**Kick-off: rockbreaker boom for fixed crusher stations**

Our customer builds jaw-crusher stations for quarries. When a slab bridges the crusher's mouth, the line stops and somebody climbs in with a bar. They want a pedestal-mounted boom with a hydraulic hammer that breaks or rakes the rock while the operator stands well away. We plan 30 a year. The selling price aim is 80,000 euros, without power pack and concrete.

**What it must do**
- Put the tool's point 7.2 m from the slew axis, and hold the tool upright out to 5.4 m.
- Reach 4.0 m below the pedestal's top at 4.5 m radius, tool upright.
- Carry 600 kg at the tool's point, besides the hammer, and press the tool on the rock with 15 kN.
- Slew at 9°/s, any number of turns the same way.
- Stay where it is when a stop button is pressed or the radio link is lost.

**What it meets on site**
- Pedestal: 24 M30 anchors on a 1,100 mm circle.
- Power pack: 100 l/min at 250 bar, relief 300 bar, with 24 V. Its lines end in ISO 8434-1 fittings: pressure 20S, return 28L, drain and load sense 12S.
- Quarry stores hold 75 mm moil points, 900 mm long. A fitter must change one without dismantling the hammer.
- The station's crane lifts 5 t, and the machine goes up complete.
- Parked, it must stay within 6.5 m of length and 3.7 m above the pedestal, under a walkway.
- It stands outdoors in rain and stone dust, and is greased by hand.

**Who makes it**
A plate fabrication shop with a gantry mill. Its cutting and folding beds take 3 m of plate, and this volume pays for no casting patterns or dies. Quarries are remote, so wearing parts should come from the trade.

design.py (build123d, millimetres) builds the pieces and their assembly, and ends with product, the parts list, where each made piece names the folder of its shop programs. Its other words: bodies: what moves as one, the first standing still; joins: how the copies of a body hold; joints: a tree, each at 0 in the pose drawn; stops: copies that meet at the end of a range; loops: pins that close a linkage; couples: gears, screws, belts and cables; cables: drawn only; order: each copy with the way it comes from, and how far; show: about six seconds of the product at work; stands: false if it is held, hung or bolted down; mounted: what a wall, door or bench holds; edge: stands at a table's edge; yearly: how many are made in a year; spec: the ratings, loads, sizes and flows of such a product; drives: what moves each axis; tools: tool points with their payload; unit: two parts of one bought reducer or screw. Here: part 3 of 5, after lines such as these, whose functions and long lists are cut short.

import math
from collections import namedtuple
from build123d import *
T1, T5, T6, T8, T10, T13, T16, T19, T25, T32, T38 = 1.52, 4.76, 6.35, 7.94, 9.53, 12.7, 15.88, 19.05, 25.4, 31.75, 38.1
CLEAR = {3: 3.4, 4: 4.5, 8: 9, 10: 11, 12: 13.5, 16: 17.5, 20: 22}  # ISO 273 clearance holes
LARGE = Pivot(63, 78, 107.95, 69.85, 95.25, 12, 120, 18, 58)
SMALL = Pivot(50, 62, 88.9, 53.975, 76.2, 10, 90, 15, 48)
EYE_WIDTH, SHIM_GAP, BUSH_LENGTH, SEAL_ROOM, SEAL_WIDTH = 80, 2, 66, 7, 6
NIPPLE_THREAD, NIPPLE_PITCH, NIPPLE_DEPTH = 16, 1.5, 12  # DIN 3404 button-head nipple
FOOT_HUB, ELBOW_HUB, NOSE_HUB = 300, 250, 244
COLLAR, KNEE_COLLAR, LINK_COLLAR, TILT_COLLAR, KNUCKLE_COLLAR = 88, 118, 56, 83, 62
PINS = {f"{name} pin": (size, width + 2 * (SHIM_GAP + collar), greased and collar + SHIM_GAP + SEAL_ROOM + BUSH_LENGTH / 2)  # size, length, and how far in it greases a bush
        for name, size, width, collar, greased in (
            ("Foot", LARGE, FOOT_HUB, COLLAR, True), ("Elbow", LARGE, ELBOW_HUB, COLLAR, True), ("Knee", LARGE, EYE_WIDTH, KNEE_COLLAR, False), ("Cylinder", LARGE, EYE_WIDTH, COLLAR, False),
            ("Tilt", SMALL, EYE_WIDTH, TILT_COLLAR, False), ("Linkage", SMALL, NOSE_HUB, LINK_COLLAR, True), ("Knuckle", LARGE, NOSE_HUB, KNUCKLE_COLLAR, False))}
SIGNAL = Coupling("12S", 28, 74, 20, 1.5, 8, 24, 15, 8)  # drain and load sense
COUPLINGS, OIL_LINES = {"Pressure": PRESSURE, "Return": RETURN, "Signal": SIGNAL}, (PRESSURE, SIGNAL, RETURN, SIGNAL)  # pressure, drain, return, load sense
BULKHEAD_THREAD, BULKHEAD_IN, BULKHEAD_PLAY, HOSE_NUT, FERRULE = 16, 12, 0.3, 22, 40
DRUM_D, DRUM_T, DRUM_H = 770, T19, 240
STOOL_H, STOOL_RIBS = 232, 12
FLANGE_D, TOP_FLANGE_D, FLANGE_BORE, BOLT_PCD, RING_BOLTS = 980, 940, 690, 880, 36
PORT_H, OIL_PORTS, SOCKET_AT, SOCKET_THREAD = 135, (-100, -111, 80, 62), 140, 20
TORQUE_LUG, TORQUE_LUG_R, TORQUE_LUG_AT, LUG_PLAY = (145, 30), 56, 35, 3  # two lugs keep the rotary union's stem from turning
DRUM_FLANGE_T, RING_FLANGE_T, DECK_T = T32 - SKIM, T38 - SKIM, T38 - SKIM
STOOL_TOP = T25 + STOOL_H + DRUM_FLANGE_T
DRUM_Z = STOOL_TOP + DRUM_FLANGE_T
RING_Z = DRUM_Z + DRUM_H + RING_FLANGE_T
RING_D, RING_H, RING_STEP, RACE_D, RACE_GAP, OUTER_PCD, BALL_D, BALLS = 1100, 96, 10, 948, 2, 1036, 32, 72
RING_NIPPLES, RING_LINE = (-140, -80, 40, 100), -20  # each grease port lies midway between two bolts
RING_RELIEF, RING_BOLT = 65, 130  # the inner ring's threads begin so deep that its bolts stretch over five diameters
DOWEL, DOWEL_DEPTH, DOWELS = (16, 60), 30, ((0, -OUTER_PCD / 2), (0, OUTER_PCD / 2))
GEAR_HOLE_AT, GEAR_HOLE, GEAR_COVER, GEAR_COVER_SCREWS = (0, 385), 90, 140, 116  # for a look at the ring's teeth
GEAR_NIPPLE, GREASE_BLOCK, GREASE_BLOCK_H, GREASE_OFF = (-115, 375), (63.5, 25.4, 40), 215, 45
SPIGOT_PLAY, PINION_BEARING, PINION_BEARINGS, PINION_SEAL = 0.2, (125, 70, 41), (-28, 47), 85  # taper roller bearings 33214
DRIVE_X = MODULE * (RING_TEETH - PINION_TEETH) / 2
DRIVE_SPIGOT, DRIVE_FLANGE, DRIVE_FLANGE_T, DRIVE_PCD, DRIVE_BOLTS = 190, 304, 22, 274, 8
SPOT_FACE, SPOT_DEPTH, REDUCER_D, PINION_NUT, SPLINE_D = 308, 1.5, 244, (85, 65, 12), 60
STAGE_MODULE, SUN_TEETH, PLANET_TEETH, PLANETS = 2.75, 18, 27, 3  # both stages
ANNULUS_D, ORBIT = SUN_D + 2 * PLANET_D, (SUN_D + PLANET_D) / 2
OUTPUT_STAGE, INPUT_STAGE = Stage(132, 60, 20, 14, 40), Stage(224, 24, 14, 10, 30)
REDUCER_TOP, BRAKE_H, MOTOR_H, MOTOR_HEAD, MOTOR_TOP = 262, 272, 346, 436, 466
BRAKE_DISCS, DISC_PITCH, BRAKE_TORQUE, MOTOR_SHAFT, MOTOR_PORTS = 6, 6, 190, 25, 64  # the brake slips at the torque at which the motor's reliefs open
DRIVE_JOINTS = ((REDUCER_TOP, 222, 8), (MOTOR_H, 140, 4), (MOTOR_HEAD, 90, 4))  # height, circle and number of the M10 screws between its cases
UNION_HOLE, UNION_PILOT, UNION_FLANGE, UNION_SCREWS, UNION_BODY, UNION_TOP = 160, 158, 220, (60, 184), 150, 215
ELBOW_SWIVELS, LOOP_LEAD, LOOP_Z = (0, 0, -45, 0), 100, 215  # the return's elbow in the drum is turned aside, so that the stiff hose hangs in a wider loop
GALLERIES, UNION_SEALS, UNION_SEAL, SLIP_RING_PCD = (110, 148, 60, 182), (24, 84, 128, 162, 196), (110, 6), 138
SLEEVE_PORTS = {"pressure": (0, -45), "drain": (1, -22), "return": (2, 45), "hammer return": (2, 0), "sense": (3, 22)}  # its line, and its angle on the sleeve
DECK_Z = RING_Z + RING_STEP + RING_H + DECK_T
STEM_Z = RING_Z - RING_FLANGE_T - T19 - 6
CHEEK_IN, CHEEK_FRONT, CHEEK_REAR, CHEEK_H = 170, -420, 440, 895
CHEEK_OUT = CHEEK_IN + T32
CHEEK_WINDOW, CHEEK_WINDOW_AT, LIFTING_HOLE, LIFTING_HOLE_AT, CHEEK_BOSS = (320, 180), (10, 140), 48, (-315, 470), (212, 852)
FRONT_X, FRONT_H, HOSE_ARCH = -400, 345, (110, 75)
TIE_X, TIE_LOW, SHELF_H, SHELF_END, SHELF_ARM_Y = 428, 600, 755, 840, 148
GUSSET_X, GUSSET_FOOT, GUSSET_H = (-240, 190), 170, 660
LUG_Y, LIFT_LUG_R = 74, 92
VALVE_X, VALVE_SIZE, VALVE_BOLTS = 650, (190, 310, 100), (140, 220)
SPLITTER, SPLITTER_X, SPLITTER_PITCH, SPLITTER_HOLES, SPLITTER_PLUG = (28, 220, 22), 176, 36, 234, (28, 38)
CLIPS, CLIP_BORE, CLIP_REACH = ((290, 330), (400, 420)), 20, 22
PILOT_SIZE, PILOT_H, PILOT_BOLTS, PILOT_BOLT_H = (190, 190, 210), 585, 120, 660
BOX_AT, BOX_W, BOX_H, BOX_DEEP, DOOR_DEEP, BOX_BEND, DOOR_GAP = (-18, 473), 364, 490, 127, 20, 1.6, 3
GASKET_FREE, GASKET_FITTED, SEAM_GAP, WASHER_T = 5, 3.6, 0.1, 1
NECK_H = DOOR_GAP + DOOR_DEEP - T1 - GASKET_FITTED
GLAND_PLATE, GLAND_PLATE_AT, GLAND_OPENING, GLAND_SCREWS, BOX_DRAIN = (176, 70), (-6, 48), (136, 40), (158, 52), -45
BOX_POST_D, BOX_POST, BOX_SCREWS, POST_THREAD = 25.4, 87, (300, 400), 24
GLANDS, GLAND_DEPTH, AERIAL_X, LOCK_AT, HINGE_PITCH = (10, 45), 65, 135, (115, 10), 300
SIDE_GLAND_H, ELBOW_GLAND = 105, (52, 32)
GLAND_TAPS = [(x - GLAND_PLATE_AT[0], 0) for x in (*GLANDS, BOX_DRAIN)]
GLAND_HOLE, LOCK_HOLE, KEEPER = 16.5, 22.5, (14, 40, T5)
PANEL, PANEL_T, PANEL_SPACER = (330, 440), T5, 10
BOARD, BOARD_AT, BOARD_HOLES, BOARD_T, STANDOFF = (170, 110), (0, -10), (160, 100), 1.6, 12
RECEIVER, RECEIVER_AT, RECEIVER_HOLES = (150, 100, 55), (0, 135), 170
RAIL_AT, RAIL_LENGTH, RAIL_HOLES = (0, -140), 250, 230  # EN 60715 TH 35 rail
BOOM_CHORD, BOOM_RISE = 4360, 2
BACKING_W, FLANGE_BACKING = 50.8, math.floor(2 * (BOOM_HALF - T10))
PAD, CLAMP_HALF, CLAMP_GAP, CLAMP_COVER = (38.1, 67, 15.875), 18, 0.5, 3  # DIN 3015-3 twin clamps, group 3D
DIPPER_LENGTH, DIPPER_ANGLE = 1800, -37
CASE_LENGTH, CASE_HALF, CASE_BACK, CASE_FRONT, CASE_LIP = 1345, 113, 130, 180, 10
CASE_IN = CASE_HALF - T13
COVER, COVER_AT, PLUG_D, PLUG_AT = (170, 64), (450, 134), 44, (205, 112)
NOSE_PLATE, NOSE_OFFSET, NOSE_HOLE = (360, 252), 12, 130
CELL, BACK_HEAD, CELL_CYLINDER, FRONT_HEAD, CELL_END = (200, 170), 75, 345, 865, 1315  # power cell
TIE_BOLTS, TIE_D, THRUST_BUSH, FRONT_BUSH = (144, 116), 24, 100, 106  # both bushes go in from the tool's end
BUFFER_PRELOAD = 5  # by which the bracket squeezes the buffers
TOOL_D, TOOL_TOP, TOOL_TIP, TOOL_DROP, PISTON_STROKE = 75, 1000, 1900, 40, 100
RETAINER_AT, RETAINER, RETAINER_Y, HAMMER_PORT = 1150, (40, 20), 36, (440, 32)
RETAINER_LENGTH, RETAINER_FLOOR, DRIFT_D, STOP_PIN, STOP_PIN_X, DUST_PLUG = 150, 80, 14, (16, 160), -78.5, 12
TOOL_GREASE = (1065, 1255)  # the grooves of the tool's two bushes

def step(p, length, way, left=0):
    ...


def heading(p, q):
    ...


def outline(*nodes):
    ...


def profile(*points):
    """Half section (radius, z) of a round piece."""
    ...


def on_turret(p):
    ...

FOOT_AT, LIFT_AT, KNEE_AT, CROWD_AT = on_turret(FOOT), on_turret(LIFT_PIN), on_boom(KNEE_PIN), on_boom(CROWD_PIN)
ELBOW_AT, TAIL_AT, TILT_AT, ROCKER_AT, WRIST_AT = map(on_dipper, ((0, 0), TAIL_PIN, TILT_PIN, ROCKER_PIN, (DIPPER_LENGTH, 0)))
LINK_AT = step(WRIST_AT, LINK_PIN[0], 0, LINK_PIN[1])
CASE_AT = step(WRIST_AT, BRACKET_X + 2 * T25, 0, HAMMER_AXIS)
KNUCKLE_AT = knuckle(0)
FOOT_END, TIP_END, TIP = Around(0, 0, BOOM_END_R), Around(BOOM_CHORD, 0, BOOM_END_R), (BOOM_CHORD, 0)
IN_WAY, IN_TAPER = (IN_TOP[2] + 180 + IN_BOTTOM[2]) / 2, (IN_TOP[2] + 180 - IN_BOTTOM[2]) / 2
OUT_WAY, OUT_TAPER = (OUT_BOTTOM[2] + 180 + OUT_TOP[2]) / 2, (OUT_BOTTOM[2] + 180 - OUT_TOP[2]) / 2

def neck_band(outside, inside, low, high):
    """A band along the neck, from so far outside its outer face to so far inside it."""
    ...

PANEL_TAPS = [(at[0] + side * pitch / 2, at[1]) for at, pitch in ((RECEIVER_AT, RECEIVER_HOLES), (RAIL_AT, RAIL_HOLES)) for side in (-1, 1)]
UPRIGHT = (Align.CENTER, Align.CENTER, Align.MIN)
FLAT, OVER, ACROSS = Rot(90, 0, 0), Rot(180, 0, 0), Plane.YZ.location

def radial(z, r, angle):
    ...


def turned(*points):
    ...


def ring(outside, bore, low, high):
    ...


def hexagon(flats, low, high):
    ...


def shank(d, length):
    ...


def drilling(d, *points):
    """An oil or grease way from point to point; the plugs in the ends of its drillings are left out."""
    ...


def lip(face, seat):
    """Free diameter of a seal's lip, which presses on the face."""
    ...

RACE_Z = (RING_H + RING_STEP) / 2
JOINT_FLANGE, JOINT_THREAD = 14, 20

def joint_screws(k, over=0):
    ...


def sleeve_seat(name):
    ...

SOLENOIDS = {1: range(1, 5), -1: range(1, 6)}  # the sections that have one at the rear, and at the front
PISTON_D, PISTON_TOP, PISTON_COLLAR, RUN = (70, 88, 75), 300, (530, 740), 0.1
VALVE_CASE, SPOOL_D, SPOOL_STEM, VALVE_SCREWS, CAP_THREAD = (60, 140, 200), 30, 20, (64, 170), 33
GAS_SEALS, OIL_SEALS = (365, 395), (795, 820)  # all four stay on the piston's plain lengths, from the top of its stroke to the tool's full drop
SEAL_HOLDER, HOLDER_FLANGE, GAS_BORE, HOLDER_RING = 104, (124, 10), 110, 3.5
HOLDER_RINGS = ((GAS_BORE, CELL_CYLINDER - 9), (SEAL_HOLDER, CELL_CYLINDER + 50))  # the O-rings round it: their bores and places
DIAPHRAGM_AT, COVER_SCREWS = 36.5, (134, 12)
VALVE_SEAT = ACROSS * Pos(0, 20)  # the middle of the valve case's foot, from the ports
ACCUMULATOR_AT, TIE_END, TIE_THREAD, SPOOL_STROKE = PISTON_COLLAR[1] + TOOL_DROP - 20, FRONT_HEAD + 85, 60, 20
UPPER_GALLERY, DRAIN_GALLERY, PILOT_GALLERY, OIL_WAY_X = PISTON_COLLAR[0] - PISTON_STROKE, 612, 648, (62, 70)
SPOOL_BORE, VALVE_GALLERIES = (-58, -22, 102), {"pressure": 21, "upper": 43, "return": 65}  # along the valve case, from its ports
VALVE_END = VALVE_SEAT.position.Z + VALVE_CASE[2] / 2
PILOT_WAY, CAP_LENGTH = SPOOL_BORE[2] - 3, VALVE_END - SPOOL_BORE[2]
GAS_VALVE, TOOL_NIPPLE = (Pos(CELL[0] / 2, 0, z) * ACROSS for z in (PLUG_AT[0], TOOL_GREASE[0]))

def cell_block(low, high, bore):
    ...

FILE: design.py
def make_charging_valve():
    """Its capped port faces the plug in the case's near side."""
    with BuildPart() as part:
        add(shank(NIPPLE_THREAD, 10))
        Box(24, 24, 2 * (PLUG_AT[1] - CELL[0] / 2), align=UPRIGHT)
        with Locations(Pos(0, 0, PLUG_AT[1] - CELL[0] / 2) * ACROSS):
            Cylinder(7, 50, align=UPRIGHT)
            add(hexagon(17, 45, 60))
    return part.part


def make_seal_holder():
    """It follows the piston into the cylinder's top, and the back head clamps its flange. It carries the gas seals, and its nose ends the piston's stroke."""
    a, r, (flange_d, flange_t) = PISTON_D[0] / 2 + RUN / 2, SEAL_HOLDER / 2, HOLDER_FLANGE
    top, nose = CELL_CYLINDER - 15, UPPER_GALLERY - 10
    with BuildPart() as part:
        revolve(profile((a, top), (GAS_BORE / 2, top), (GAS_BORE / 2, CELL_CYLINDER), (flange_d / 2, CELL_CYLINDER), (flange_d / 2, CELL_CYLINDER + flange_t), (r, CELL_CYLINDER + flange_t),
                        (r, nose - 3), (r - 1, nose), (a + 5, nose), (a + 5, UPPER_GALLERY), (a, UPPER_GALLERY)), Axis.Z)
        with Locations(*((0, 0, z + 5) for z in GAS_SEALS)):
            Cylinder(PISTON_D[0] / 2 + 7, 11.5, mode=Mode.SUBTRACT)
        for bore, z in HOLDER_RINGS:
            add(ring(bore + 1, bore - 1.6 * HOLDER_RING, z - 0.7 * HOLDER_RING, z + 0.7 * HOLDER_RING), mode=Mode.SUBTRACT)
    return part.part


def make_holder_ring(bore, z):
    with BuildPart() as part:
        with Locations((0, 0, z)):
            Torus(bore / 2 - 0.3 * HOLDER_RING, HOLDER_RING / 2)
    return part.part


def make_hammer_cylinder():
    """Bored wider toward the back head, so that the piston goes in from there."""
    _, b, c = (d / 2 + RUN / 2 for d in PISTON_D)
    top, low, holder, seat = UPPER_GALLERY + 10, PISTON_COLLAR[1] + TOOL_DROP, SEAL_HOLDER / 2, (HOLDER_FLANGE[0] / 2 + 0.5, CELL_CYLINDER + HOLDER_FLANGE[1])
    with BuildPart() as part:
        add(cell_block(CELL_CYLINDER, FRONT_HEAD, [(seat[0], CELL_CYLINDER), seat, (holder + 1, seat[1]), (holder, seat[1] + 3), (holder, top), (b + 1, top), (b, top + 3), (b, low), (c, low), (c, FRONT_HEAD)]))
        for z, wide in ((DRAIN_GALLERY, 12), (PILOT_GALLERY, 12), (ACCUMULATOR_AT, 20)):
            with Locations((0, 0, z)):
                Cylinder(b + 6, wide, mode=Mode.SUBTRACT)
        (port_z, port_y), (outer_x, middle_x) = HAMMER_PORT, OIL_WAY_X
        for d, x, y, start, gallery in ((16, outer_x, port_y, 0, ACCUMULATOR_AT), (16, outer_x, -port_y, 0, DRAIN_GALLERY), (14, middle_x, 0, VALVE_GALLERIES["upper"], UPPER_GALLERY), (6, middle_x, 0, PILOT_WAY, PILOT_GALLERY)):
            add(drilling(d, (CELL[0] / 2, y, port_z + start), (x, y, port_z + start), (x, y, gallery), (*step((0, 0), b + 2, heading((0, 0), (x, y))), gallery)), mode=Mode.SUBTRACT)
        with Locations(*((0, 0, z + 5) for z in OIL_SEALS)):
            Cylinder(PISTON_D[2] / 2 + 7, 11.5, mode=Mode.SUBTRACT)
        with Locations(Plane.YZ.offset(CELL[0] / 2)), Locations((0, ACCUMULATOR_AT)):
            CounterBoreHole(7, 27 / 2, 20, CELL[0] / 2)
        with Locations(Pos(CELL[0] / 2, 0, HAMMER_PORT[0]) * VALVE_SEAT), GridLocations(*VALVE_SCREWS, 2, 2):
            Hole(12 / 2, 24)
    return part.part


def make_front_head():
    with BuildPart() as part:
        add(cell_block(FRONT_HEAD, CELL_END, [(42, FRONT_HEAD), (42, TOOL_TOP), (THRUST_BUSH / 2, TOOL_TOP), (THRUST_BUSH / 2, 1120), (THRUST_BUSH / 2 + 0.5, 1122), (THRUST_BUSH / 2 + 0.5, 1200),
                                              (FRONT_BUSH / 2, 1200), (FRONT_BUSH / 2, CELL_END)]))
        with BuildSketch(Plane.YZ.offset(RETAINER_FLOOR)), Locations((0, RETAINER_AT)), GridLocations(2 * RETAINER_Y, 0, 2, 1):
            SlotOverall(RETAINER[0] + 0.4, RETAINER[1] + 0.4, rotation=90)
        extrude(amount=-CELL[0], mode=Mode.SUBTRACT)
        with Locations(Plane.YZ.offset(CELL[0] / 2)), Locations((0, RETAINER_AT)), GridLocations(2 * RETAINER_Y, 0, 2, 1):
            Hole(DRIFT_D / 2, CELL[0] / 2 - RETAINER_FLOOR)
        with Locations((STOP_PIN_X, 0, RETAINER_AT)):
            Cylinder(STOP_PIN[0] / 2, CELL[1], rotation=(90, 0, 0), mode=Mode.SUBTRACT)
        with Locations(TOOL_NIPPLE):
            CounterBoreHole(4, NIPPLE_THREAD / 2, NIPPLE_DEPTH, CELL[0] / 2)
        add(drilling(6, *((OIL_WAY_X[1], 0, z) for z in TOOL_GREASE), (TOOL_D / 2, 0, TOOL_GREASE[1])), mode=Mode.SUBTRACT)
    return part.part


def tool_bush(seat, groove, *section):
    """Grooved inside and out, with a hole between."""
    with BuildPart() as part:
        revolve(profile(*section), Axis.Z)
        for outside, bore in ((TOOL_D + 4, TOOL_D), (seat + 1, seat - 4)):
            add(ring(outside, bore, groove - 5, groove + 5), mode=Mode.SUBTRACT)
        add(drilling(6, (0, 0, groove), (seat, 0, groove)), mode=Mode.SUBTRACT)
    return part.part


def make_thrust_bush():
    return tool_bush(THRUST_BUSH, TOOL_GREASE[0], (31, TOOL_TOP), (THRUST_BUSH / 2, TOOL_TOP), (THRUST_BUSH / 2, 1120), (TOOL_D / 2 + 0.1, 1120), (TOOL_D / 2 + 0.1, TOOL_TOP + 30), (31, TOOL_TOP + 30))


def make_front_bush():
    end = CASE_LENGTH + T38
    return tool_bush(FRONT_BUSH, TOOL_GREASE[1], (TOOL_D / 2 + 0.1, 1200), (FRONT_BUSH / 2, 1200), (FRONT_BUSH / 2, CELL_END), (60, CELL_END), (60, end), (TOOL_D / 2 + 1.1, end), (TOOL_D / 2 + 0.1, end - 1))


def make_hammer_piston():
    """Both ends taper, to lead it into the seals."""
    a, b, c = (d / 2 for d in PISTON_D)
    with BuildPart() as part:
        revolve(profile((0, PISTON_TOP), (a - 2, PISTON_TOP), (a, PISTON_TOP + 8), (a, PISTON_COLLAR[0]), (b, PISTON_COLLAR[0]), (b, 610), (b - 4, 610), (b - 4, 650), (b, 650), (b, PISTON_COLLAR[1]), (c, PISTON_COLLAR[1]),
                        (c, TOOL_TOP - 60), (29, TOOL_TOP - 45), (29, TOOL_TOP), (0, TOOL_TOP)), Axis.Z)
        with Locations(*((0, 0, z) for z in (550, 570, 590, 675, 695, 715))):
            add(ring(2 * b + 2, 2 * b - 2, 0, 2), mode=Mode.SUBTRACT)
    return part.part


def make_tie_bolt():
    with BuildPart() as part:
        add(hexagon(36, BACK_HEAD - 30, BACK_HEAD))
        with Locations((0, 0, BACK_HEAD)):
            Cylinder(TIE_D / 2, TIE_END - BACK_HEAD, align=UPRIGHT)
    return part.part


def make_valve_case():
    """Origin on the cylinder's face, under the ports: pressure at +y, return at -y. The O-rings in that face are left out."""
    x, y, (floor, shoulder, cap), end = VALVE_CASE[0] / 2, HAMMER_PORT[1], SPOOL_BORE, VALVE_END
    with BuildPart() as part:
        with Locations((0, 0, end)):
            Box(*VALVE_CASE, align=(Align.MIN, Align.CENTER, Align.MAX))
        with Locations((x, 0, 0)):
            add(turned((0, floor), (SPOOL_STEM / 2, floor), (SPOOL_STEM / 2, shoulder), (SPOOL_D / 2, shoulder), (SPOOL_D / 2, cap), (CAP_THREAD / 2, cap), (CAP_THREAD / 2, end), (0, end)), mode=Mode.SUBTRACT)
            with Locations(*((0, 0, z) for z in VALVE_GALLERIES.values())):
                Cylinder(SPOOL_D / 2 + 4, 10, mode=Mode.SUBTRACT)
        with Locations(Plane.YZ.offset(VALVE_CASE[0])), GridLocations(2 * y, 0, 2, 1):
            CounterBoreHole(8, 27 / 2, 20, VALVE_CASE[0])
        reach = SPOOL_D / 2 + 1
        for side, gallery in ((1, VALVE_GALLERIES["pressure"]), (-1, VALVE_GALLERIES["return"])):
            add(drilling(14, (x, side * y, 0), (x, side * y, gallery), (x, side * reach, gallery)), mode=Mode.SUBTRACT)
        add(drilling(14, (0, 0, VALVE_GALLERIES["upper"]), (x - reach, 0, VALVE_GALLERIES["upper"])), mode=Mode.SUBTRACT)
        for way in (((x, y, 0), (x, y, floor + 18), (x, 0, floor + 2)), ((x, -y, 0), (x, -y, shoulder + 3.5), (x, 0, shoulder + 3.5)), ((0, 0, PILOT_WAY), (x, 0, PILOT_WAY))):  # stem, vent and pilot
            add(drilling(5, *way), mode=Mode.SUBTRACT)
        with Locations(VALVE_SEAT * Pos(0, 0, VALVE_CASE[0])), GridLocations(*VALVE_SCREWS, 2, 2):
            CounterBoreHole(CLEAR[12] / 2, 10, 13)
    return part.part


def make_valve_cap():
    with BuildPart() as part:
        add(shank(CAP_THREAD, CAP_LENGTH))
        add(hexagon(41, 0, 12))
    return part.part


def make_valve_spool():
    """At rest against the cap, its waist joins the upper gallery to return."""
    r, stem, land, end = (SPOOL_D - RUN / 2) / 2, (SPOOL_STEM - RUN / 2) / 2, SPOOL_BORE[1] + SPOOL_STROKE, SPOOL_BORE[2]
    waist = (VALVE_GALLERIES["upper"] - 5, VALVE_GALLERIES["return"] + 3)
    return turned((0, land - 30), (stem, land - 30), (stem, land), (r, land), (r, waist[0]), (stem, waist[0]), (stem, waist[1]), (r, waist[1]), (r, end - 6), (8, end - 6), (8, end), (0, end))


def make_accumulator():
    with BuildPart() as part:
        revolve(profile((7, -16), (27 / 2, -16), (27 / 2, 0), (78, 0), (78, DIAPHRAGM_AT), (56, DIAPHRAGM_AT), (56, 35), (46, 35), (46, 20, 10), (7, 12)), Axis.Z)
        with Locations((0, 0, DIAPHRAGM_AT)), PolarLocations(COVER_SCREWS[0] / 2, COVER_SCREWS[1]):
            Hole(10 / 2, JOINT_THREAD)
    return part.part


def make_accumulator_cover():
    """It clamps the diaphragm's rim."""
    rim = DIAPHRAGM_AT + JOINT_FLANGE
    with BuildPart() as part:
        revolve(profile((56, DIAPHRAGM_AT), (78, DIAPHRAGM_AT), (78, rim), (56, rim), (52, 68, 10), (0, 72), (0, 60), (44, 54, 8), (46, 38), (56, 38)), Axis.Z)
        with PolarLocations(COVER_SCREWS[0] / 2, COVER_SCREWS[1]):
            Hole(CLEAR[10] / 2)
    return part.part


def make_diaphragm():
    rim = lip(38, 35)
    return turned((0, 24), (30, 26), (45, 35), (55.4, 35), (55.4, rim), (44, rim), (29, 29), (0, 27))


def make_tool():
    r, flat = TOOL_D / 2, RETAINER_Y - RETAINER[1] / 2 - 0.3
    with BuildPart() as part:
        revolve(profile((0, TOOL_TOP), (29, TOOL_TOP), (30, TOOL_TOP + 1), (30, TOOL_TOP + 30), (r - 1, TOOL_TOP + 30), (r, TOOL_TOP + 31), (r, TOOL_TIP - 150), (9, TOOL_TIP - 12), (4, TOOL_TIP), (0, TOOL_TIP)), Axis.Z)
        with Locations((0, 0, RETAINER_AT - RETAINER[0] / 2 - TOOL_DROP)), GridLocations(0, 2 * flat + TOOL_D, 1, 2):
            Box(TOOL_D, TOOL_D, RETAINER[0] + TOOL_DROP + 4, align=UPRIGHT, mode=Mode.SUBTRACT)
    return part.part


def oval_bar(size, length):
    with BuildPart() as part:
        with BuildSketch():
            SlotOverall(*size)
        extrude(amount=length)
    return part.part


def make_retainer():
    return oval_bar(RETAINER, RETAINER_LENGTH)


def make_retainer_plug():
    return oval_bar((RETAINER[0] + 0.6, RETAINER[1] + 0.6), DUST_PLUG)


def make_stop_pin():
    """A coiled spring pin as it sits; it crosses both slots behind the retainers."""
    d, length = STOP_PIN
    return turned((d / 2 - 3, -length / 2), (d / 2 - 1, -length / 2), (d / 2, 3 - length / 2), (d / 2, length / 2 - 3), (d / 2 - 1, length / 2), (d / 2 - 3, length / 2))


def buffer_cup(low, high, front, pocket):
    with BuildPart() as part:
        with BuildSketch(Plane.XY.offset(low)), Locations(((front - CASE_BACK) / 2, 0)):
            RectangleRounded(front + CASE_BACK, 2 * CASE_IN, 12)
        extrude(amount=high - low)
        with BuildSketch(Plane.XY.offset(pocket)) as sketch:
            Rectangle(*CELL)
            chamfer(sketch.vertices(), 8)
        extrude(amount=200, mode=Mode.SUBTRACT)
    return part.part


def make_top_buffer():
    with BuildPart() as part:
        add(buffer_cup(-T25 - BUFFER_PRELOAD, BACK_HEAD + 80, CASE_FRONT, BACK_HEAD))
        with Locations((0, 0, BACK_HEAD)), GridLocations(*TIE_BOLTS, 2, 2):
            Hole(23, 35)
    return part.part


def make_bottom_buffer():
    with BuildPart() as part:
        add(buffer_cup(CELL_END - 110, CASE_LENGTH, CASE_BACK, CELL_END - 200))
        with Locations((0, 0, CASE_LENGTH)):
            Hole(NOSE_HOLE / 2)
    return part.part


def blanking_cover(length, width):
    """A rubber plug whose lip snaps in behind the wall."""
    with BuildPart() as part:
        for grow, low, high in ((3, -T13 - 3, -T13), (0.3, -T13, 0), (10, 0, 4)):
            with BuildSketch(Plane.XY.offset(low)):
                if length > width:
                    SlotOverall(length + grow, width + grow)
                else:
                    Circle((width + grow) / 2)
            extrude(amount=high - low)
    return part.part


# ================================================================ bought: in and on the control box
def make_cable_gland():
    with BuildPart() as part:
        add(shank(16, 8))
        add(hexagon(19, 0, 3.5))
        revolve(profile((0, 3.5), (7.6, 3.5), (7.6, 5.5), (10.6, 5.5), (10.6, 19), (7.6, 25), (0, 25)), Axis.Z)
        Hole(5)
    return part.part


def make_elbow_gland():
    """The cable leaves toward -y."""
    reach, drop = ELBOW_GLAND
    with BuildPart() as part:
        add(shank(16, 8))
        add(hexagon(22, 0, 8))
        add(drilling(20, (0, 0, 4), (0, 0, reach), (0, -drop, reach)))
        with Locations(Pos(0, 0, reach) * FLAT):
            add(hexagon(22, drop - 14, drop))
        add(drilling(10, (0, 0, -8), (0, 0, reach), (0, -drop, reach)), mode=Mode.SUBTRACT)
    return part.part


def make_back_nut(thread):
    with BuildPart() as part:
        add(hexagon(thread + 5, 0, 4))
        Hole(thread / 2)
    return part.part


def make_aerial():
    return turned((0, -8), (8, -8), (8, 0), (20, 0), (20, 12), (9, 24), (6, 90), (0, 92))


def make_supply_socket():
    with BuildPart() as part:
        add(shank(SOCKET_THREAD, 14))
        add(hexagon(27, 0, 8))
        Cylinder(13, 38, align=UPRIGHT)
        Hole(6)
    return part.part


def make_box_drain():
    """Water leaves it through a labyrinth, and the box breathes through it."""
    with BuildPart() as part:
        add(shank(16, T5))
        add(hexagon(19, 0, 9))
        Hole(2)
    return part.part

def make_door_gasket():
    """An edge profile that clips on the neck, from z = 0 at its rim; the door's flat face squeezes its bulb."""
    with BuildPart() as part:
        add(neck_band(4, 6, -8, GASKET_FREE))
        add(neck_band(0, T1, -8, 0), mode=Mode.SUBTRACT)
    return part.part


HINGE_OFF, KNUCKLE, HINGE_PIN, CLIP_GROOVE = 9, 25, 6, (5, 25.3, 0.75)  # the groove takes a DIN 6799 ring, which keeps the pin in


def make_hinge_leaf(door):
    """A weld-on hinge along y; the wall lies at x = HINGE_OFF, the door toward +z."""
    way, foot = (1, 7) if door else (-1, 11)
    with BuildPart() as part:
        with BuildSketch(Plane.XZ):
            Circle(6)
            add(outline((0, 0), (0, way * 12), (HINGE_OFF - 3, way * (18 if door else 30)), (HINGE_OFF, way * (18 if door else 30)), (HINGE_OFF, way * foot), (4, way * foot), (4, 0)))
            Circle(HINGE_PIN / 2 + 0.05, mode=Mode.SUBTRACT)
        extrude(amount=-way * KNUCKLE)
    return part.part


def make_hinge_pin():
    """From the middle of the hinge, with its head at the top."""
    r, (groove, at, width) = HINGE_PIN / 2, CLIP_GROOVE
    return turned((0, -at - 3), (r - 0.5, -at - 3), (r, -at - 2.5), (r, -at - width), (groove / 2, -at - width), (groove / 2, -at), (r, -at), (r, KNUCKLE), (5, KNUCKLE), (5, KNUCKLE + 2), (0, KNUCKLE + 3))


def make_hinge_clip():
    with BuildPart() as part:
        add(ring(11, CLIP_GROOVE[0], 0, 0.7))
        Box(6, 4.1, 2, align=(Align.MIN, Align.CENTER, Align.CENTER), mode=Mode.SUBTRACT)
    return part.part


LOCK_DEEP, CAM_REACH, CAM_T, CAM_SQUARE = 40, 58, 4, 8


def make_lock_case():
    """Escutcheon and threaded barrel; z = 0 is the door's outer face."""
    with BuildPart() as part:
        with BuildSketch(), Locations((0, -15)):
            RectangleRounded(30, 115, 10)
        extrude(amount=6)
        add(shank(22, LOCK_DEEP))
        Hole(6.05)
    return part.part


def make_lock_handle():
    with BuildPart() as part:
        with Locations((0, 0, -LOCK_DEEP - 0.1)):
            Cylinder(6, LOCK_DEEP + 7, align=UPRIGHT)
            Box(CAM_SQUARE, CAM_SQUARE, CAM_T - 0.2, align=(Align.CENTER, Align.CENTER, Align.MAX))
        with Locations(Plane.YX.offset(LOCK_DEEP + CAM_T - 0.1)):
            Hole(6 / 2, 13)
        with BuildSketch(Plane.XY.offset(6.1)), Locations((0, -25)):
            SlotOverall(75, 18, rotation=90)
        extrude(amount=9)
    return part.part


def make_lock_cam():
    """On the handle's square; its long edges are ramps that draw the door in."""
    with BuildPart() as part:
        with BuildSketch(Plane.YZ.offset(-10)):
            add(outline((-12, 0), (12, 0), (12, 2), (5, CAM_T), (-5, CAM_T), (-12, 2)))
        extrude(amount=CAM_REACH + 10)
        Box(CAM_SQUARE + 0.1, CAM_SQUARE + 0.1, 3 * CAM_T, mode=Mode.SUBTRACT)
    return part.part


def make_receiver():
    with BuildPart() as part:
        with BuildSketch():
            RectangleRounded(RECEIVER_HOLES + 14, 40, 5)
            with GridLocations(RECEIVER_HOLES, 0, 2, 1):
                Circle(CLEAR[4] / 2, mode=Mode.SUBTRACT)
        extrude(amount=3)
        with BuildSketch():
            RectangleRounded(*RECEIVER[:2], 8)
        extrude(amount=RECEIVER[2])
    return part.part


def make_din_rail():
    with BuildPart() as part:
        with BuildSketch(Plane.YZ):
            half = [(13.5, 0), (13.5, 6.5), (17.5, 6.5), (17.5, 7.5), (12.5, 7.5), (12.5, 1)]
            add(outline(*half, *((-y, z) for y, z in half[::-1])))
        extrude(amount=RAIL_LENGTH / 2, both=True)
        with GridLocations(RAIL_HOLES, 0, 2, 1):
            Hole(CLEAR[4] / 2)
    return part.part


def rail_module(width, height, depth):
    with BuildPart() as part:
        with BuildSketch(Plane.YZ):
            half = [(17.5, 7.5), (17.5, 6.5), (15, 6.5), (15, 3), (height / 2, 3), (height / 2, 0.6 * depth), (height / 4, 0.6 * depth), (height / 4, depth)]
            add(outline(*half, *((-y, z) for y, z in half[::-1])))
        extrude(amount=width / 2, both=True)
    return part.part


# ================================================================ where each copy stands, what holds it, and when it goes in
PLACES, BODIES, JOINS = {}, {"base": []}, []
UP, DOWN, NEAR, FAR, REAR, AHEAD = (0, 0, 1), (0, 0, -1), (0, -1, 0), (0, 1, 0), (1, 0, 0), (-1, 0, 0)


def fit(piece, body, *places):
    """Adds copies of a piece to a body, and gives their names."""
    known = PLACES.setdefault(piece, [])
    names = [f"{piece}-{len(known) + k + 1}" for k in range(len(places))]
    known += places
    BODIES.setdefault(body, []).extend(names)
    return names


def place_of(copy):
    piece, _, number = copy.rpartition("-")
    return PLACES[piece][int(number) - 1]


def join(copies, onto, how="weld"):
    JOINS.extend([a, b, how] for a in copies for b in onto)


def join_each(copies, onto, how="weld"):
    JOINS.extend([a, b, how] for a, b in zip(copies, onto))


def put(copies, way=None, travel=None):
    return {"put": copies, "from": list(way), "travel": travel} if way else {"put": copies}


def put_each(copies, travel):
    """Each along its own z."""
    return [put([copy], axis_of(place_of(copy)), travel) for copy in copies]


def put_round(copies, travel):
    """The screws or nuts of a bolt circle: each comes in from outside, and then along its own z."""
    return [{"put": [copy], "path": [list(axis_of(place_of(copy), z=travel)), list(axis_of(place_of(copy), x=300, z=0))]} for copy in copies]


def put_pair(copies, travel):
    half = len(copies) // 2
    return [put(copies[:half], NEAR, travel), put(copies[half:], FAR, travel)]


def group(name, steps, way=None, travel=None):
    return [{"group": name, "steps": steps}, put(["@" + name], way, travel)]


def point_of(frame, x=0, y=0, z=0):
    return tuple((frame * Pos(x, y, z)).position)


def axis_of(frame, x=0, y=0, z=1):
    return tuple(round(a - b, 6) for a, b in zip(point_of(frame, x, y, z), point_of(frame)))


def way_of(frame, angle):
    return axis_of(frame, *step((0, 0), 1, angle), 0)


def side_frame(at, angle=0, y=0):
    """x and y lie in the side view; z points to the near side."""
    return Pos(at[0], y, at[1]) * FLAT * Rot(0, 0, angle)


def along(frame, at, angle=0):
    return frame * Pos(*at) * Rot(0, 0, angle)


def pair(frame, inside, thickness):
    """Two plates, near and far, with their inner faces so far from the middle."""
    return sorted((frame * Pos(0, 0, inside), frame * Pos(0, 0, -inside - thickness)), key=lambda at: at.position.Y)


def both_ends(frame, z):
    """Two round pieces that point away from the middle, near and far."""
    return [frame * Pos(0, 0, z), frame * OVER * Pos(0, 0, z)]


def facing_out(frame, inside):
    """Two plates, near and far, each with its upper face outward."""
    return sorted(both_ends(frame, inside), key=lambda at: at.position.Y)


def circle_of(frame, diameter, count, start=None):
    return [frame * Rot(0, 0, (180 / count if start is None else start) + 360 * k / count) * Pos(diameter / 2, 0, 0) for k in range(count)]


def grid_of(frame, pitch, columns=2):
    return [frame * Pos(pitch[0] * (i / (columns - 1) - 0.5), pitch[1] * j) for i in range(columns) for j in (-0.5, 0.5)]


def webs(corner, y, rise, thickness):
    """Two gussets on the side walls, near and far: their feet point outward and they taper along rise."""
    planes = [Plane(Vector(corner[0], side * y, corner[1]), x_dir=(0, side, 0), z_dir=Vector(0, side, 0).cross(Vector(rise))) for side in (-1, 1)]
    return [plane.location * Pos(0, 0, -thickness / 2) for plane in planes]


DECK = Pos(0, 0, DECK_Z)
DRIVE = DECK * Pos(DRIVE_X, 0, -SPOT_DEPTH)
TURRET = side_frame((0, DECK_Z))
BOOM = side_frame(FOOT_AT, 180 - BOOM_RISE) * OVER
DIPPER = side_frame(ELBOW_AT, DIPPER_ANGLE)
ROCKER = side_frame(ROCKER_AT, heading(ROCKER_AT, KNUCKLE_AT))
LINK = side_frame(KNUCKLE_AT, heading(KNUCKLE_AT, LINK_AT))
BRACKET, CASE = side_frame(WRIST_AT), side_frame(CASE_AT)
POWER_CELL = Plane((CASE_AT[0], 0, CASE_AT[1]), x_dir=UP, z_dir=REAR).location
BOX = side_frame(on_turret(BOX_AT), y=-CHEEK_OUT - BOX_POST - WASHER_T)

# ---------------------------------------------------------------- pivots: the pin is kept in two collars, and the other member runs on it in bushes
SIZE_NAME = {LARGE: "Large", SMALL: "Small"}
Pinned = namedtuple("Pinned", "frame size half collars steps")


def pivot(at, size, pin, collar, collar_length, half, body, keeper, shims=()):
    frame, name = side_frame(at, keeper), SIZE_NAME[size]
    end = half + SHIM_GAP + collar_length
    cross = frame * Pos(0, 0, end - size.bolt_back) * ACROSS
    collars = fit(collar, body, *both_ends(frame, half + SHIM_GAP))
    washers = fit(f"{name} shim", body, *(place for face in (half, *shims) for place in both_ends(frame, face + SHIM_GAP - T1)))
    steps = [put(fit(pin, body, frame * Pos(0, 0, -end)), NEAR, 2 * end + 20),
             *put_each(fit(f"{name} keeper bolt", body, cross * Pos(0, 0, size.collar / 2)), size.bolt_length + 5),
             *put_each(fit(f"{name} keeper nut", body, cross * OVER * Pos(0, 0, size.collar / 2)), 30)]
    if PINS[pin][2]:
        steps += put_each(fit("Grease nipple", body, frame * OVER * Pos(0, 0, end)), 20)
    return Pinned(frame, size, half, collars, lambda way: [put(washers, way, 160), *steps])


def bushed(pinned, body, seat, half=EYE_WIDTH / 2, middle=0):
    """Presses bushes and dust seals into a hub or an eye."""
    frame, name = pinned.frame * Pos(0, 0, middle), SIZE_NAME[pinned.size]
    bushes = fit(f"{name} bush", body, *both_ends(frame, half - SEAL_ROOM - BUSH_LENGTH)[:1 + (half > EYE_WIDTH)])
    seals = fit(f"{name} dust seal", body, *both_ends(frame, half - SEAL_ROOM))
    join(bushes + seals, seat, "press")
    return put_each(bushes, BUSH_LENGTH + 10) + put_each(seals, 10)


EYE_HALF = EYE_WIDTH / 2
foot = pivot(FOOT_AT, LARGE, "Foot pin", "Turret collar", COLLAR, FOOT_HUB / 2, "turret", 90)
lift_base = pivot(LIFT_AT, LARGE, "Cylinder pin", "Turret collar", COLLAR, EYE_HALF, "turret", 120)
knee = pivot(KNEE_AT, LARGE, "Knee pin", "Knee collar", KNEE_COLLAR, EYE_HALF, "boom", 170)
crowd_base = pivot(CROWD_AT, LARGE, "Cylinder pin", "Large collar", COLLAR, EYE_HALF, "boom", 35)
elbow = pivot(ELBOW_AT, LARGE, "Elbow pin", "Large collar", COLLAR, ELBOW_HUB / 2, "boom", -55)
tail = pivot(TAIL_AT, LARGE, "Cylinder pin", "Large collar", COLLAR, EYE_HALF, "dipper", 240)
tilt_base = pivot(TILT_AT, SMALL, "Tilt pin", "Tilt collar", TILT_COLLAR, EYE_HALF, "dipper", 155)
rocker_pivot = pivot(ROCKER_AT, SMALL, "Linkage pin", "Linkage collar", LINK_COLLAR, NOSE_HUB / 2, "rocker", 170)
knuckle_pivot = pivot(KNUCKLE_AT, LARGE, "Knuckle pin", "Knuckle collar", KNUCKLE_COLLAR, NOSE_HUB / 2, "rocker", 170, [EYE_HALF])
wrist = pivot(WRIST_AT, SMALL, "Linkage pin", "Linkage collar", LINK_COLLAR, NOSE_HUB / 2, "hammer", 88)
link_pivot = pivot(LINK_AT, SMALL, "Linkage pin", "Linkage collar", LINK_COLLAR, NOSE_HUB / 2, "hammer", 105)


def collared(pinned, plates):
    join_each(pinned.collars, plates)
    return put_pair(pinned.collars, 130)


def strung(name, bosses, near, far, way=None, travel=None):
    """Plates are slid on their bosses from both sides, so that the bosses line them up, and go on as one."""
    return group(name, [put(bosses), *(put([copy], side, 150) for copies, side in ((near, NEAR), (far, FAR)) for copy in copies)], way, travel)


# ---------------------------------------------------------------- stool and base: MAG fillet welds
sole = fit("Sole plate", "base", Pos())
stool_drum = fit("Stool drum", "base", Pos(0, 0, T25))
stool_ribs = fit("Stool rib", "base", *(at * FLAT * Pos(0, 0, -T13 / 2) for at in circle_of(Pos(0, 0, T25), DRUM_D, STOOL_RIBS, 0)))
stool_flange, base_flange = ([name] for name in fit("Drum flange", "base", Pos(0, 0, STOOL_TOP - DRUM_FLANGE_T), Pos(0, 0, DRUM_Z) * OVER))
drum = fit("Base drum", "base", Pos(0, 0, DRUM_Z))
torque_lugs = fit("Torque lug", "base", *circle_of(Pos(0, 0, RING_Z - RING_FLANGE_T - T19), 2 * TORQUE_LUG_R, 2, TORQUE_LUG_AT))
ring_flange = fit("Ring flange", "base", Pos(0, 0, RING_Z - RING_FLANGE_T))
BULKHEAD_SEATS = [radial(DRUM_Z + PORT_H, DRUM_D / 2 - DRUM_T - BULKHEAD_IN, angle) for angle in OIL_PORTS]
LINE_NAME = {size: name for name, size in COUPLINGS.items()}
oil_ports = [fit(f"{LINE_NAME[size]} bulkhead union", "base", seat)[0] for size, seat in zip(OIL_LINES, BULKHEAD_SEATS)]
drum_elbows = [fit(f"{LINE_NAME[size]} hose elbow", "base", seat * OVER * Pos(0, 0, 1) * Rot(0, 0, swivel))[0] for size, seat, swivel in zip(OIL_LINES, BULKHEAD_SEATS, ELBOW_SWIVELS)]
port_nuts = [fit(f"{LINE_NAME[size]} bulkhead nut", "base", seat * Pos(0, 0, size.length - 2 * BULKHEAD_THREAD + 1))[0] for size, seat in zip(OIL_LINES, BULKHEAD_SEATS)]
socket = fit("Supply socket", "base", radial(DRUM_Z + PORT_H, DRUM_D / 2, SOCKET_AT))
join(stool_drum + stool_ribs, sole + stool_flange)
join(stool_ribs, stool_drum)
join(base_flange + ring_flange + oil_ports, drum)
join(torque_lugs, ring_flange)
stool_steps = [put(sole), put(stool_drum, UP, 300), put(stool_ribs, UP, 300), put(stool_flange, UP, 100)]
base_steps = [put(base_flange), put(drum, UP, 300), put(ring_flange, UP, 100), put(torque_lugs, DOWN, 600), *put_each(oil_ports, 160), *put_each(socket, 100), *put_each(drum_elbows, 25)]

# ---------------------------------------------------------------- turret
deck = fit("Deck", "turret", DECK * Pos(0, 0, -DECK_T))
cheeks = fit("Cheek", "turret", *pair(TURRET, CHEEK_IN, T32))
front_plate = fit("Front plate", "turret", DECK * Pos(FRONT_X, 0, 0) * ACROSS)
tie_plate = fit("Tie plate", "turret", DECK * Pos(TIE_X - T19, 0, TIE_LOW) * ACROSS)
gussets = [fit("Cheek gusset", "turret", *webs((x + T19 / 2, DECK_Z), CHEEK_OUT, UP, T19)) for x in GUSSET_X]
lift_lugs = fit("Lift lug", "turret", *pair(TURRET, LUG_Y, T19))
shelf_arms = fit("Shelf arm", "turret", *pair(along(TURRET, (TIE_X, SHELF_H)), SHELF_ARM_Y, T13))
shelf = fit("Valve shelf", "turret", DECK * Pos(VALVE_X, 0, SHELF_H))
box_posts = fit("Box post", "turret", *grid_of(BOX * Pos(0, 0, -BOX_POST - WASHER_T), BOX_SCREWS))
cheek_boss = fit("Cheek boss", "turret", TURRET * Pos(*CHEEK_BOSS, CHEEK_OUT))
GREASE_POINT = DECK * Pos(CHEEK_REAR + GREASE_OFF, -CHEEK_IN - T32 / 2, GREASE_BLOCK_H)
CLIP_SEATS = [TURRET * Pos(*at, CHEEK_IN) * Rot(0, 0, -50) * OVER for at in CLIPS]
grease_block, clip_pads = fit("Grease block", "turret", GREASE_POINT), fit("Clip pad", "turret", *CLIP_SEATS)
join(grease_block + clip_pads, cheeks[:1])
join(cheeks + front_plate + lift_lugs + gussets[0] + gussets[1], deck)
join(front_plate + tie_plate, cheeks)
join_each(gussets[0] + gussets[1], cheeks * 2)
join(lift_lugs, front_plate)
join(shelf_arms, tie_plate + shelf)
join(box_posts + cheek_boss, cheeks[:1])
turret_steps = [put(deck), put(cheeks, UP, 100), put(front_plate, UP, 900), put(tie_plate, UP, 320), put(gussets[0] + gussets[1], UP, 900), put(lift_lugs, AHEAD, 200),
                put(shelf_arms, REAR, 100), put(shelf, UP, 150), put(box_posts + cheek_boss, NEAR, 200), put(grease_block, REAR, 150), {"put": clip_pads, "path": [[0, 30, 0], [700, 0, 0]]},
                *collared(foot, cheeks), *collared(lift_base, lift_lugs)]

# ---------------------------------------------------------------- slewing ring, slew drive, rotary union and valves
RING = Pos(0, 0, RING_Z)
inner_ring = fit("Slewing ring inner", "base", RING) + fit("Slewing ring lower seal", "base", RING)
outer_ring = fit("Slewing ring outer", "turret", RING) + fit("Slewing ring balls", "turret", RING)
outer_bolts = fit("Outer ring bolt 10.9", "turret", *(at * OVER for at in circle_of(RING * Pos(0, 0, RING_STEP), OUTER_PCD, RING_BOLTS)))
inner_bolts = fit("Inner ring bolt 10.9 with thread lock", "base", *(at * OVER for at in circle_of(RING * Pos(0, 0, -RING_FLANGE_T), BOLT_PCD, RING_BOLTS)))
base_bolts = fit("Flange bolt 10.9", "base", *(at * OVER for at in circle_of(Pos(0, 0, STOOL_TOP - DRUM_FLANGE_T), BOLT_PCD, RING_BOLTS)))
base_nuts = fit("Flange lock nut", "base", *circle_of(Pos(0, 0, DRUM_Z), BOLT_PCD, RING_BOLTS))
dowels = fit("Ring dowel", "turret", *(DECK * Pos(*at, -DOWEL[1]) for at in DOWELS))
gear_cover = fit("Gear cover", "turret", DECK * Pos(*GEAR_HOLE_AT))
cover_screws = fit("Clip screw with thread lock", "turret", *circle_of(DECK * Pos(*GEAR_HOLE_AT, T5), GEAR_COVER_SCREWS, 2, 0))
join(dowels, deck, "press")
ring_nipples = fit("Grease nipple", "turret", *(radial(RING_Z + RACE_Z, RING_D / 2, a) for a in RING_NIPPLES))
ring_nipples += fit("Grease nipple", "turret", DECK * Pos(*GEAR_NIPPLE), GREASE_POINT * Pos(0, 0, GREASE_BLOCK[2]))
line_fittings = fit("Grease line fitting", "turret", GREASE_POINT * OVER, radial(RING_Z + RACE_Z, RING_D / 2, RING_LINE))
clips = fit("Cable clip", "turret", *(seat * Pos(0, 0, PAD[2]) for seat in CLIP_SEATS))
clip_screws = fit("Clip screw with thread lock", "turret", *(seat * Pos(0, 0, PAD[2] + 2) for seat in CLIP_SEATS))
STAGES = {"pinion": ("Output", OUTPUT_STAGE), "input carrier": ("Input", INPUT_STAGE)}
PLANET_SEATS = [(f"{body} planet {k + 1}", body, at) for body, (_, stage) in STAGES.items() for k, at in enumerate(circle_of(DRIVE * Pos(0, 0, stage.level), 2 * ORBIT, PLANETS, 0))]
DISC_SEATS = [DRIVE * Pos(0, 0, BRAKE_H + k * DISC_PITCH) for k in range(BRAKE_DISCS)]
slew_drive = [*(fit(f"Slew {piece}", "turret", DRIVE)[0] for piece in ("reducer case", "brake case", "brake piston", "motor", "motor head")),
              *fit("Slew case screw", "turret", *(DRIVE * at for k in range(len(DRIVE_JOINTS)) for at in joint_screws(k, JOINT_FLANGE))),
              *fit("Slew pinion bearing", "turret", *(DRIVE * Pos(0, 0, z) for z in PINION_BEARINGS)), *fit("Slew pinion seal", "turret", DRIVE * Pos(0, 0, PINION_BEARINGS[0] - 11)),
              *fit("Slew pinion", "pinion", DRIVE), *fit("Slew pinion nut", "pinion", DRIVE * Pos(0, 0, PINION_BEARINGS[1] + PINION_BEARING[2])), *fit("Slew output carrier", "pinion", DRIVE),
              *fit("Slew input carrier", "input carrier", DRIVE), *(fit(f"{STAGES[body][0]} planet pin", body, at)[0] for _, body, at in PLANET_SEATS),
              *fit("Slew input sun", "motor shaft", DRIVE), *fit("Slew motor shaft", "motor shaft", DRIVE), *fit("Slew brake disc", "motor shaft", *DISC_SEATS), *fit("Slew brake plate", "turret", *DISC_SEATS)]
planets = [fit(f"{STAGES[body][0]} planet", own, at)[0] for own, body, at in PLANET_SEATS]
drive_screws = fit("Drive screw with thread lock", "turret", *circle_of(DRIVE * Pos(0, 0, DRIVE_FLANGE_T), DRIVE_PCD, DRIVE_BOLTS))
union = [*fit("Rotary union stem", "base", DECK), *fit("Rotary union nut", "base", DECK), *fit("Rotary union sleeve", "turret", DECK), *fit("Slip ring", "turret", DECK),
         *fit("Rotary union seal", "turret", *(DECK * Pos(0, 0, z) for z in UNION_SEALS))]
SLEEVE_ELBOWS = {name: fit(f"{LINE_NAME[OIL_LINES[line]]} hose elbow", "turret", DECK * sleeve_seat(name) * Pos(0, 0, 1))[0] for name, (line, _) in SLEEVE_PORTS.items() if OIL_LINES[line] is not SIGNAL}
stem_gland = fit("Cable gland", "base", Pos(0, 0, STEM_Z) * OVER)
union_screws = fit("Mounting screw with thread lock", "turret", *grid_of(DECK * Pos(0, 0, 14), UNION_SCREWS))
slip_ring_screws = fit("Panel screw with thread lock", "turret", *circle_of(DECK * Pos(0, 0, UNION_TOP + 3), SLIP_RING_PCD, 4))
VALVE = DECK * Pos(VALVE_X, 0, SHELF_H + T13)
PILOT = DECK * Pos(TIE_X, 0, PILOT_H)
valve_bank, pilot_block = fit("Valve bank", "turret", VALVE), fit("Pilot block", "turret", PILOT)
SPLITTERS = {end: VALVE * Rot(0, 0, 90 - 90 * end) * Pos(SPLITTER_X, 0, 0) for end in SOLENOIDS}
splitters = fit("Valve splitter", "turret", *SPLITTERS.values())
splitter_screws = fit("Panel screw with thread lock", "turret", *grid_of(VALVE * Pos(0, 0, 3), (2 * SPLITTER_X, SPLITTER_HOLES)))
valve_screws = fit("Mounting screw with thread lock", "turret", *grid_of(VALVE * Pos(0, 0, -T13) * OVER, VALVE_BOLTS))
pilot_screws = fit("Mounting screw with thread lock", "turret", *(DECK * Pos(TIE_X - T19, side * PILOT_BOLTS / 2, PILOT_BOLT_H) * ACROSS * OVER for side in (-1, 1)))
# The mesh lies open until the base goes on: the ring is shifted on its snug bolts until a feeler reads the backlash, then tightened, and reamed with the deck for its dowels.
slew_steps = [*group("turret weldment", turret_steps), put(inner_ring + outer_ring, DOWN, 150), put(outer_bolts, DOWN, 140),
              {"put": slew_drive + planets, "path": [[0, 0, 133], [700, 0, 0]]}, {"put": drive_screws, "path": [[0, 0, 545], [700, 0, 0]]}, put(dowels, UP, 70),
              *put_each(ring_nipples + line_fittings, 20), put(gear_cover, UP, 20), put(cover_screws, UP, 20),
              *({"put": copies, "path": [[0, out, 0], [700, 0, 0]]} for copies, out in ((clips, 20), (clip_screws, 42))),
              *group("base weldment", base_steps, DOWN, 150), *put_round(inner_bolts, RING_BOLT + 2), *put_each(port_nuts, 25),
              *group("rotary union", [put(union), put(slip_ring_screws, UP, 20), put(stem_gland, DOWN, 120)], UP, 1250), put(union_screws, UP, 40), *put_each(SLEEVE_ELBOWS.values(), 25),
              put(valve_bank, UP, 200), put(valve_screws, DOWN, 40), put(splitters, UP, 150), put(splitter_screws, UP, 20), put(pilot_block, REAR, 450), put(pilot_screws, AHEAD, 40)]

# ---------------------------------------------------------------- control box
PANEL_FACE = BOX * Pos(0, 0, T1 + PANEL_SPACER + PANEL_T)
DOOR_FACE = BOX * Pos(0, 0, BOX_DEEP + DOOR_GAP + DOOR_DEEP)
LOCK = DOOR_FACE * Pos(*LOCK_AT)
HINGES = [BOX * Pos(-BOX_W / 2 - HINGE_OFF, side * HINGE_PITCH / 2, BOX_DEEP + DOOR_GAP / 2) for side in (-1, 1)]
GLAND_SEAT, AERIAL_HOLE = (BOX * Pos(x, -BOX_H / 2, depth) * FLAT for x, depth in (GLAND_PLATE_AT, (AERIAL_X, GLAND_DEPTH)))
PLATE_HOLES = [GLAND_SEAT * Pos(*at, T5) for at in GLAND_TAPS]
SIDE_HOLE = BOX * Pos(-BOX_W / 2, SIDE_GLAND_H, GLAND_DEPTH) * Rot(0, -90, 0)
box, door = fit("Control box", "turret", BOX), fit("Box door", "door", DOOR_FACE * Rot(0, 180, 0))
box_front, box_neck = fit("Box front", "turret", BOX), fit("Box neck", "turret", BOX * Pos(0, 0, BOX_DEEP))
gland_plate, plate_screws = fit("Gland plate", "turret", GLAND_SEAT), fit("Panel screw with thread lock", "turret", *grid_of(GLAND_SEAT * Pos(0, 0, -T1) * OVER, GLAND_SCREWS))
box_leaves, door_leaves = fit("Hinge box leaf", "turret", *HINGES), fit("Hinge door leaf", "door", *HINGES)
hinge_pins = fit("Hinge pin", "turret", *(at * Rot(-90, 0, 0) for at in HINGES))
hinge_clips = fit("Hinge clip", "turret", *(at * Pos(0, -sum(CLIP_GROOVE[1:]), 0) * Rot(-90, 0, 0) for at in HINGES))
keeper = fit("Lock keeper", "turret", BOX * Pos(BOX_W / 2 - T1, LOCK_AT[1], BOX_DEEP + DOOR_GAP + DOOR_DEEP - LOCK_DEEP - 0.1))
lock = fit("Lock case", "door", LOCK) + fit("Lock handle", "lock", LOCK)
lock_nut, lock_cam = fit("Lock nut", "door", LOCK * Pos(0, 0, -T1) * OVER), fit("Lock cam", "lock", LOCK * Pos(0, 0, -LOCK_DEEP - 0.1 - CAM_T))
cam_screw = fit("Cam screw with thread lock", "lock", place_of(lock_cam[0]) * OVER)
gasket = fit("Door gasket", "turret", BOX * Pos(0, 0, BOX_DEEP + NECK_H))
glands = fit("Cable gland", "turret", *PLATE_HOLES[:-1]) + fit("Box drain", "turret", PLATE_HOLES[-1]) + fit("Aerial", "turret", AERIAL_HOLE) + fit("Elbow gland", "turret", SIDE_HOLE)
gland_nuts = fit("Gland nut", "turret", *(at * Pos(0, 0, -T1) * OVER for at in (AERIAL_HOLE, SIDE_HOLE)))
post_washers = fit("Sealing washer", "turret", *grid_of(BOX * Pos(0, 0, -WASHER_T), BOX_SCREWS))
spacers = fit("Panel spacer", "turret", *grid_of(BOX * Pos(0, 0, T1), BOX_SCREWS))
panel = fit("Mounting panel", "turret", PANEL_FACE * Pos(0, 0, -PANEL_T))
box_screws = fit("Box screw with thread lock", "turret", *grid_of(PANEL_FACE, BOX_SCREWS))
BOARD_SEAT = PANEL_FACE * Pos(*BOARD_AT, STANDOFF - PANEL_T)
standoffs = fit("Board standoff", "turret", *grid_of(BOARD_SEAT * Pos(0, 0, -STANDOFF), BOARD_HOLES, 3))
board = fit("Valve driver board", "turret", BOARD_SEAT)
board_screws = fit("Board screw with thread lock", "turret", *grid_of(BOARD_SEAT * Pos(0, 0, BOARD_T), BOARD_HOLES, 3))
receiver, rail = fit("Radio receiver", "turret", PANEL_FACE * Pos(*RECEIVER_AT)), fit("DIN rail", "turret", PANEL_FACE * Pos(*RAIL_AT))
panel_screws = fit("Panel screw with thread lock", "turret", *(PANEL_FACE * Pos(*at, foot_t) for at, foot_t in zip(PANEL_TAPS, (3, 3, 1, 1))))
RELAY, TERMINALS = PANEL_FACE * Pos(RAIL_AT[0] - 75, RAIL_AT[1]), PANEL_FACE * Pos(RAIL_AT[0] + 25, RAIL_AT[1])
relay, terminals = fit("Safety relay", "turret", RELAY), fit("Terminal strip", "turret", TERMINALS)
join(box_leaves + keeper + box_front, box)  # TIG; the seams of front and neck are continuous, and leak-tested before the powder goes on
join(box_neck, box_front)
join(door_leaves, door)
join(gasket, box_neck, "clamp")
join(standoffs, panel, "press")  # self-clinching
join(relay + terminals, rail, "clamp")  # by sprung feet, which also let them clip on from the front
panel_steps = [put(panel), put(standoffs, FAR, 20), put(board, NEAR, 20), put(board_screws, NEAR, 15), put(receiver + rail, NEAR, 60), put(panel_screws, NEAR, 15), put(terminals, REAR, 200), put(relay, AHEAD, 100)]
door_steps = [put(door), put(door_leaves, AHEAD, 30), put(lock, NEAR, 60), put(lock_nut, FAR, 50), put(lock_cam, FAR, 10), put(cam_screw, FAR, 15)]
shell_steps = [put(box), put(box_leaves, AHEAD, 30), put(box_front, NEAR, 150), {"put": keeper, "path": [[-30, 0, 0], [0, -60, 0]]}, put(box_neck, NEAR, 20),
               put(gland_plate, DOWN, 20), {"put": plate_screws, "path": [[0, 0, 30], [0, -160, 0]]}, *put_each(glands, 20), *put_each(gland_nuts, 15)]
box_steps = [put(post_washers, NEAR, 150), *group("box shell", shell_steps, NEAR, 100), put(spacers, NEAR, 160), *group("panel", panel_steps, NEAR, 160), put(box_screws, NEAR, 180), put(gasket, NEAR, 20),
             {"group": "door", "steps": door_steps}, {"put": ["@door"], "turn": {"at": list(point_of(place_of(keeper[0]), -KEEPER[0])), "axis": list(UP), "angle": 6}, "path": [[-9.5, 0, 0], [0, -80, 0]]},
             put(hinge_pins, UP, 60), put(hinge_clips, AHEAD, 15)]

# ---------------------------------------------------------------- boom: continuous fillet welds along all four corners; each splice is welded through onto its backing bar
ROOT, FORK = along(BOOM, (0, 0), IN_WAY), along(BOOM, TIP, OUT_WAY)
BOOM_UP, BOOM_DOWN = way_of(BOOM, 90), way_of(BOOM, -90)


def on_edge(at, way, top):
    """On the top (1) or bottom (-1) edge of the side walls: x runs toward the elbow, and z out of the box."""
    return along(BOOM, at, way) * Rot(-90 * top, 0, 0)


def flange_backing(frame):
    return frame * Rot(0, 0, 90) * Pos(-FLANGE_BACKING / 2, 0, -T6)
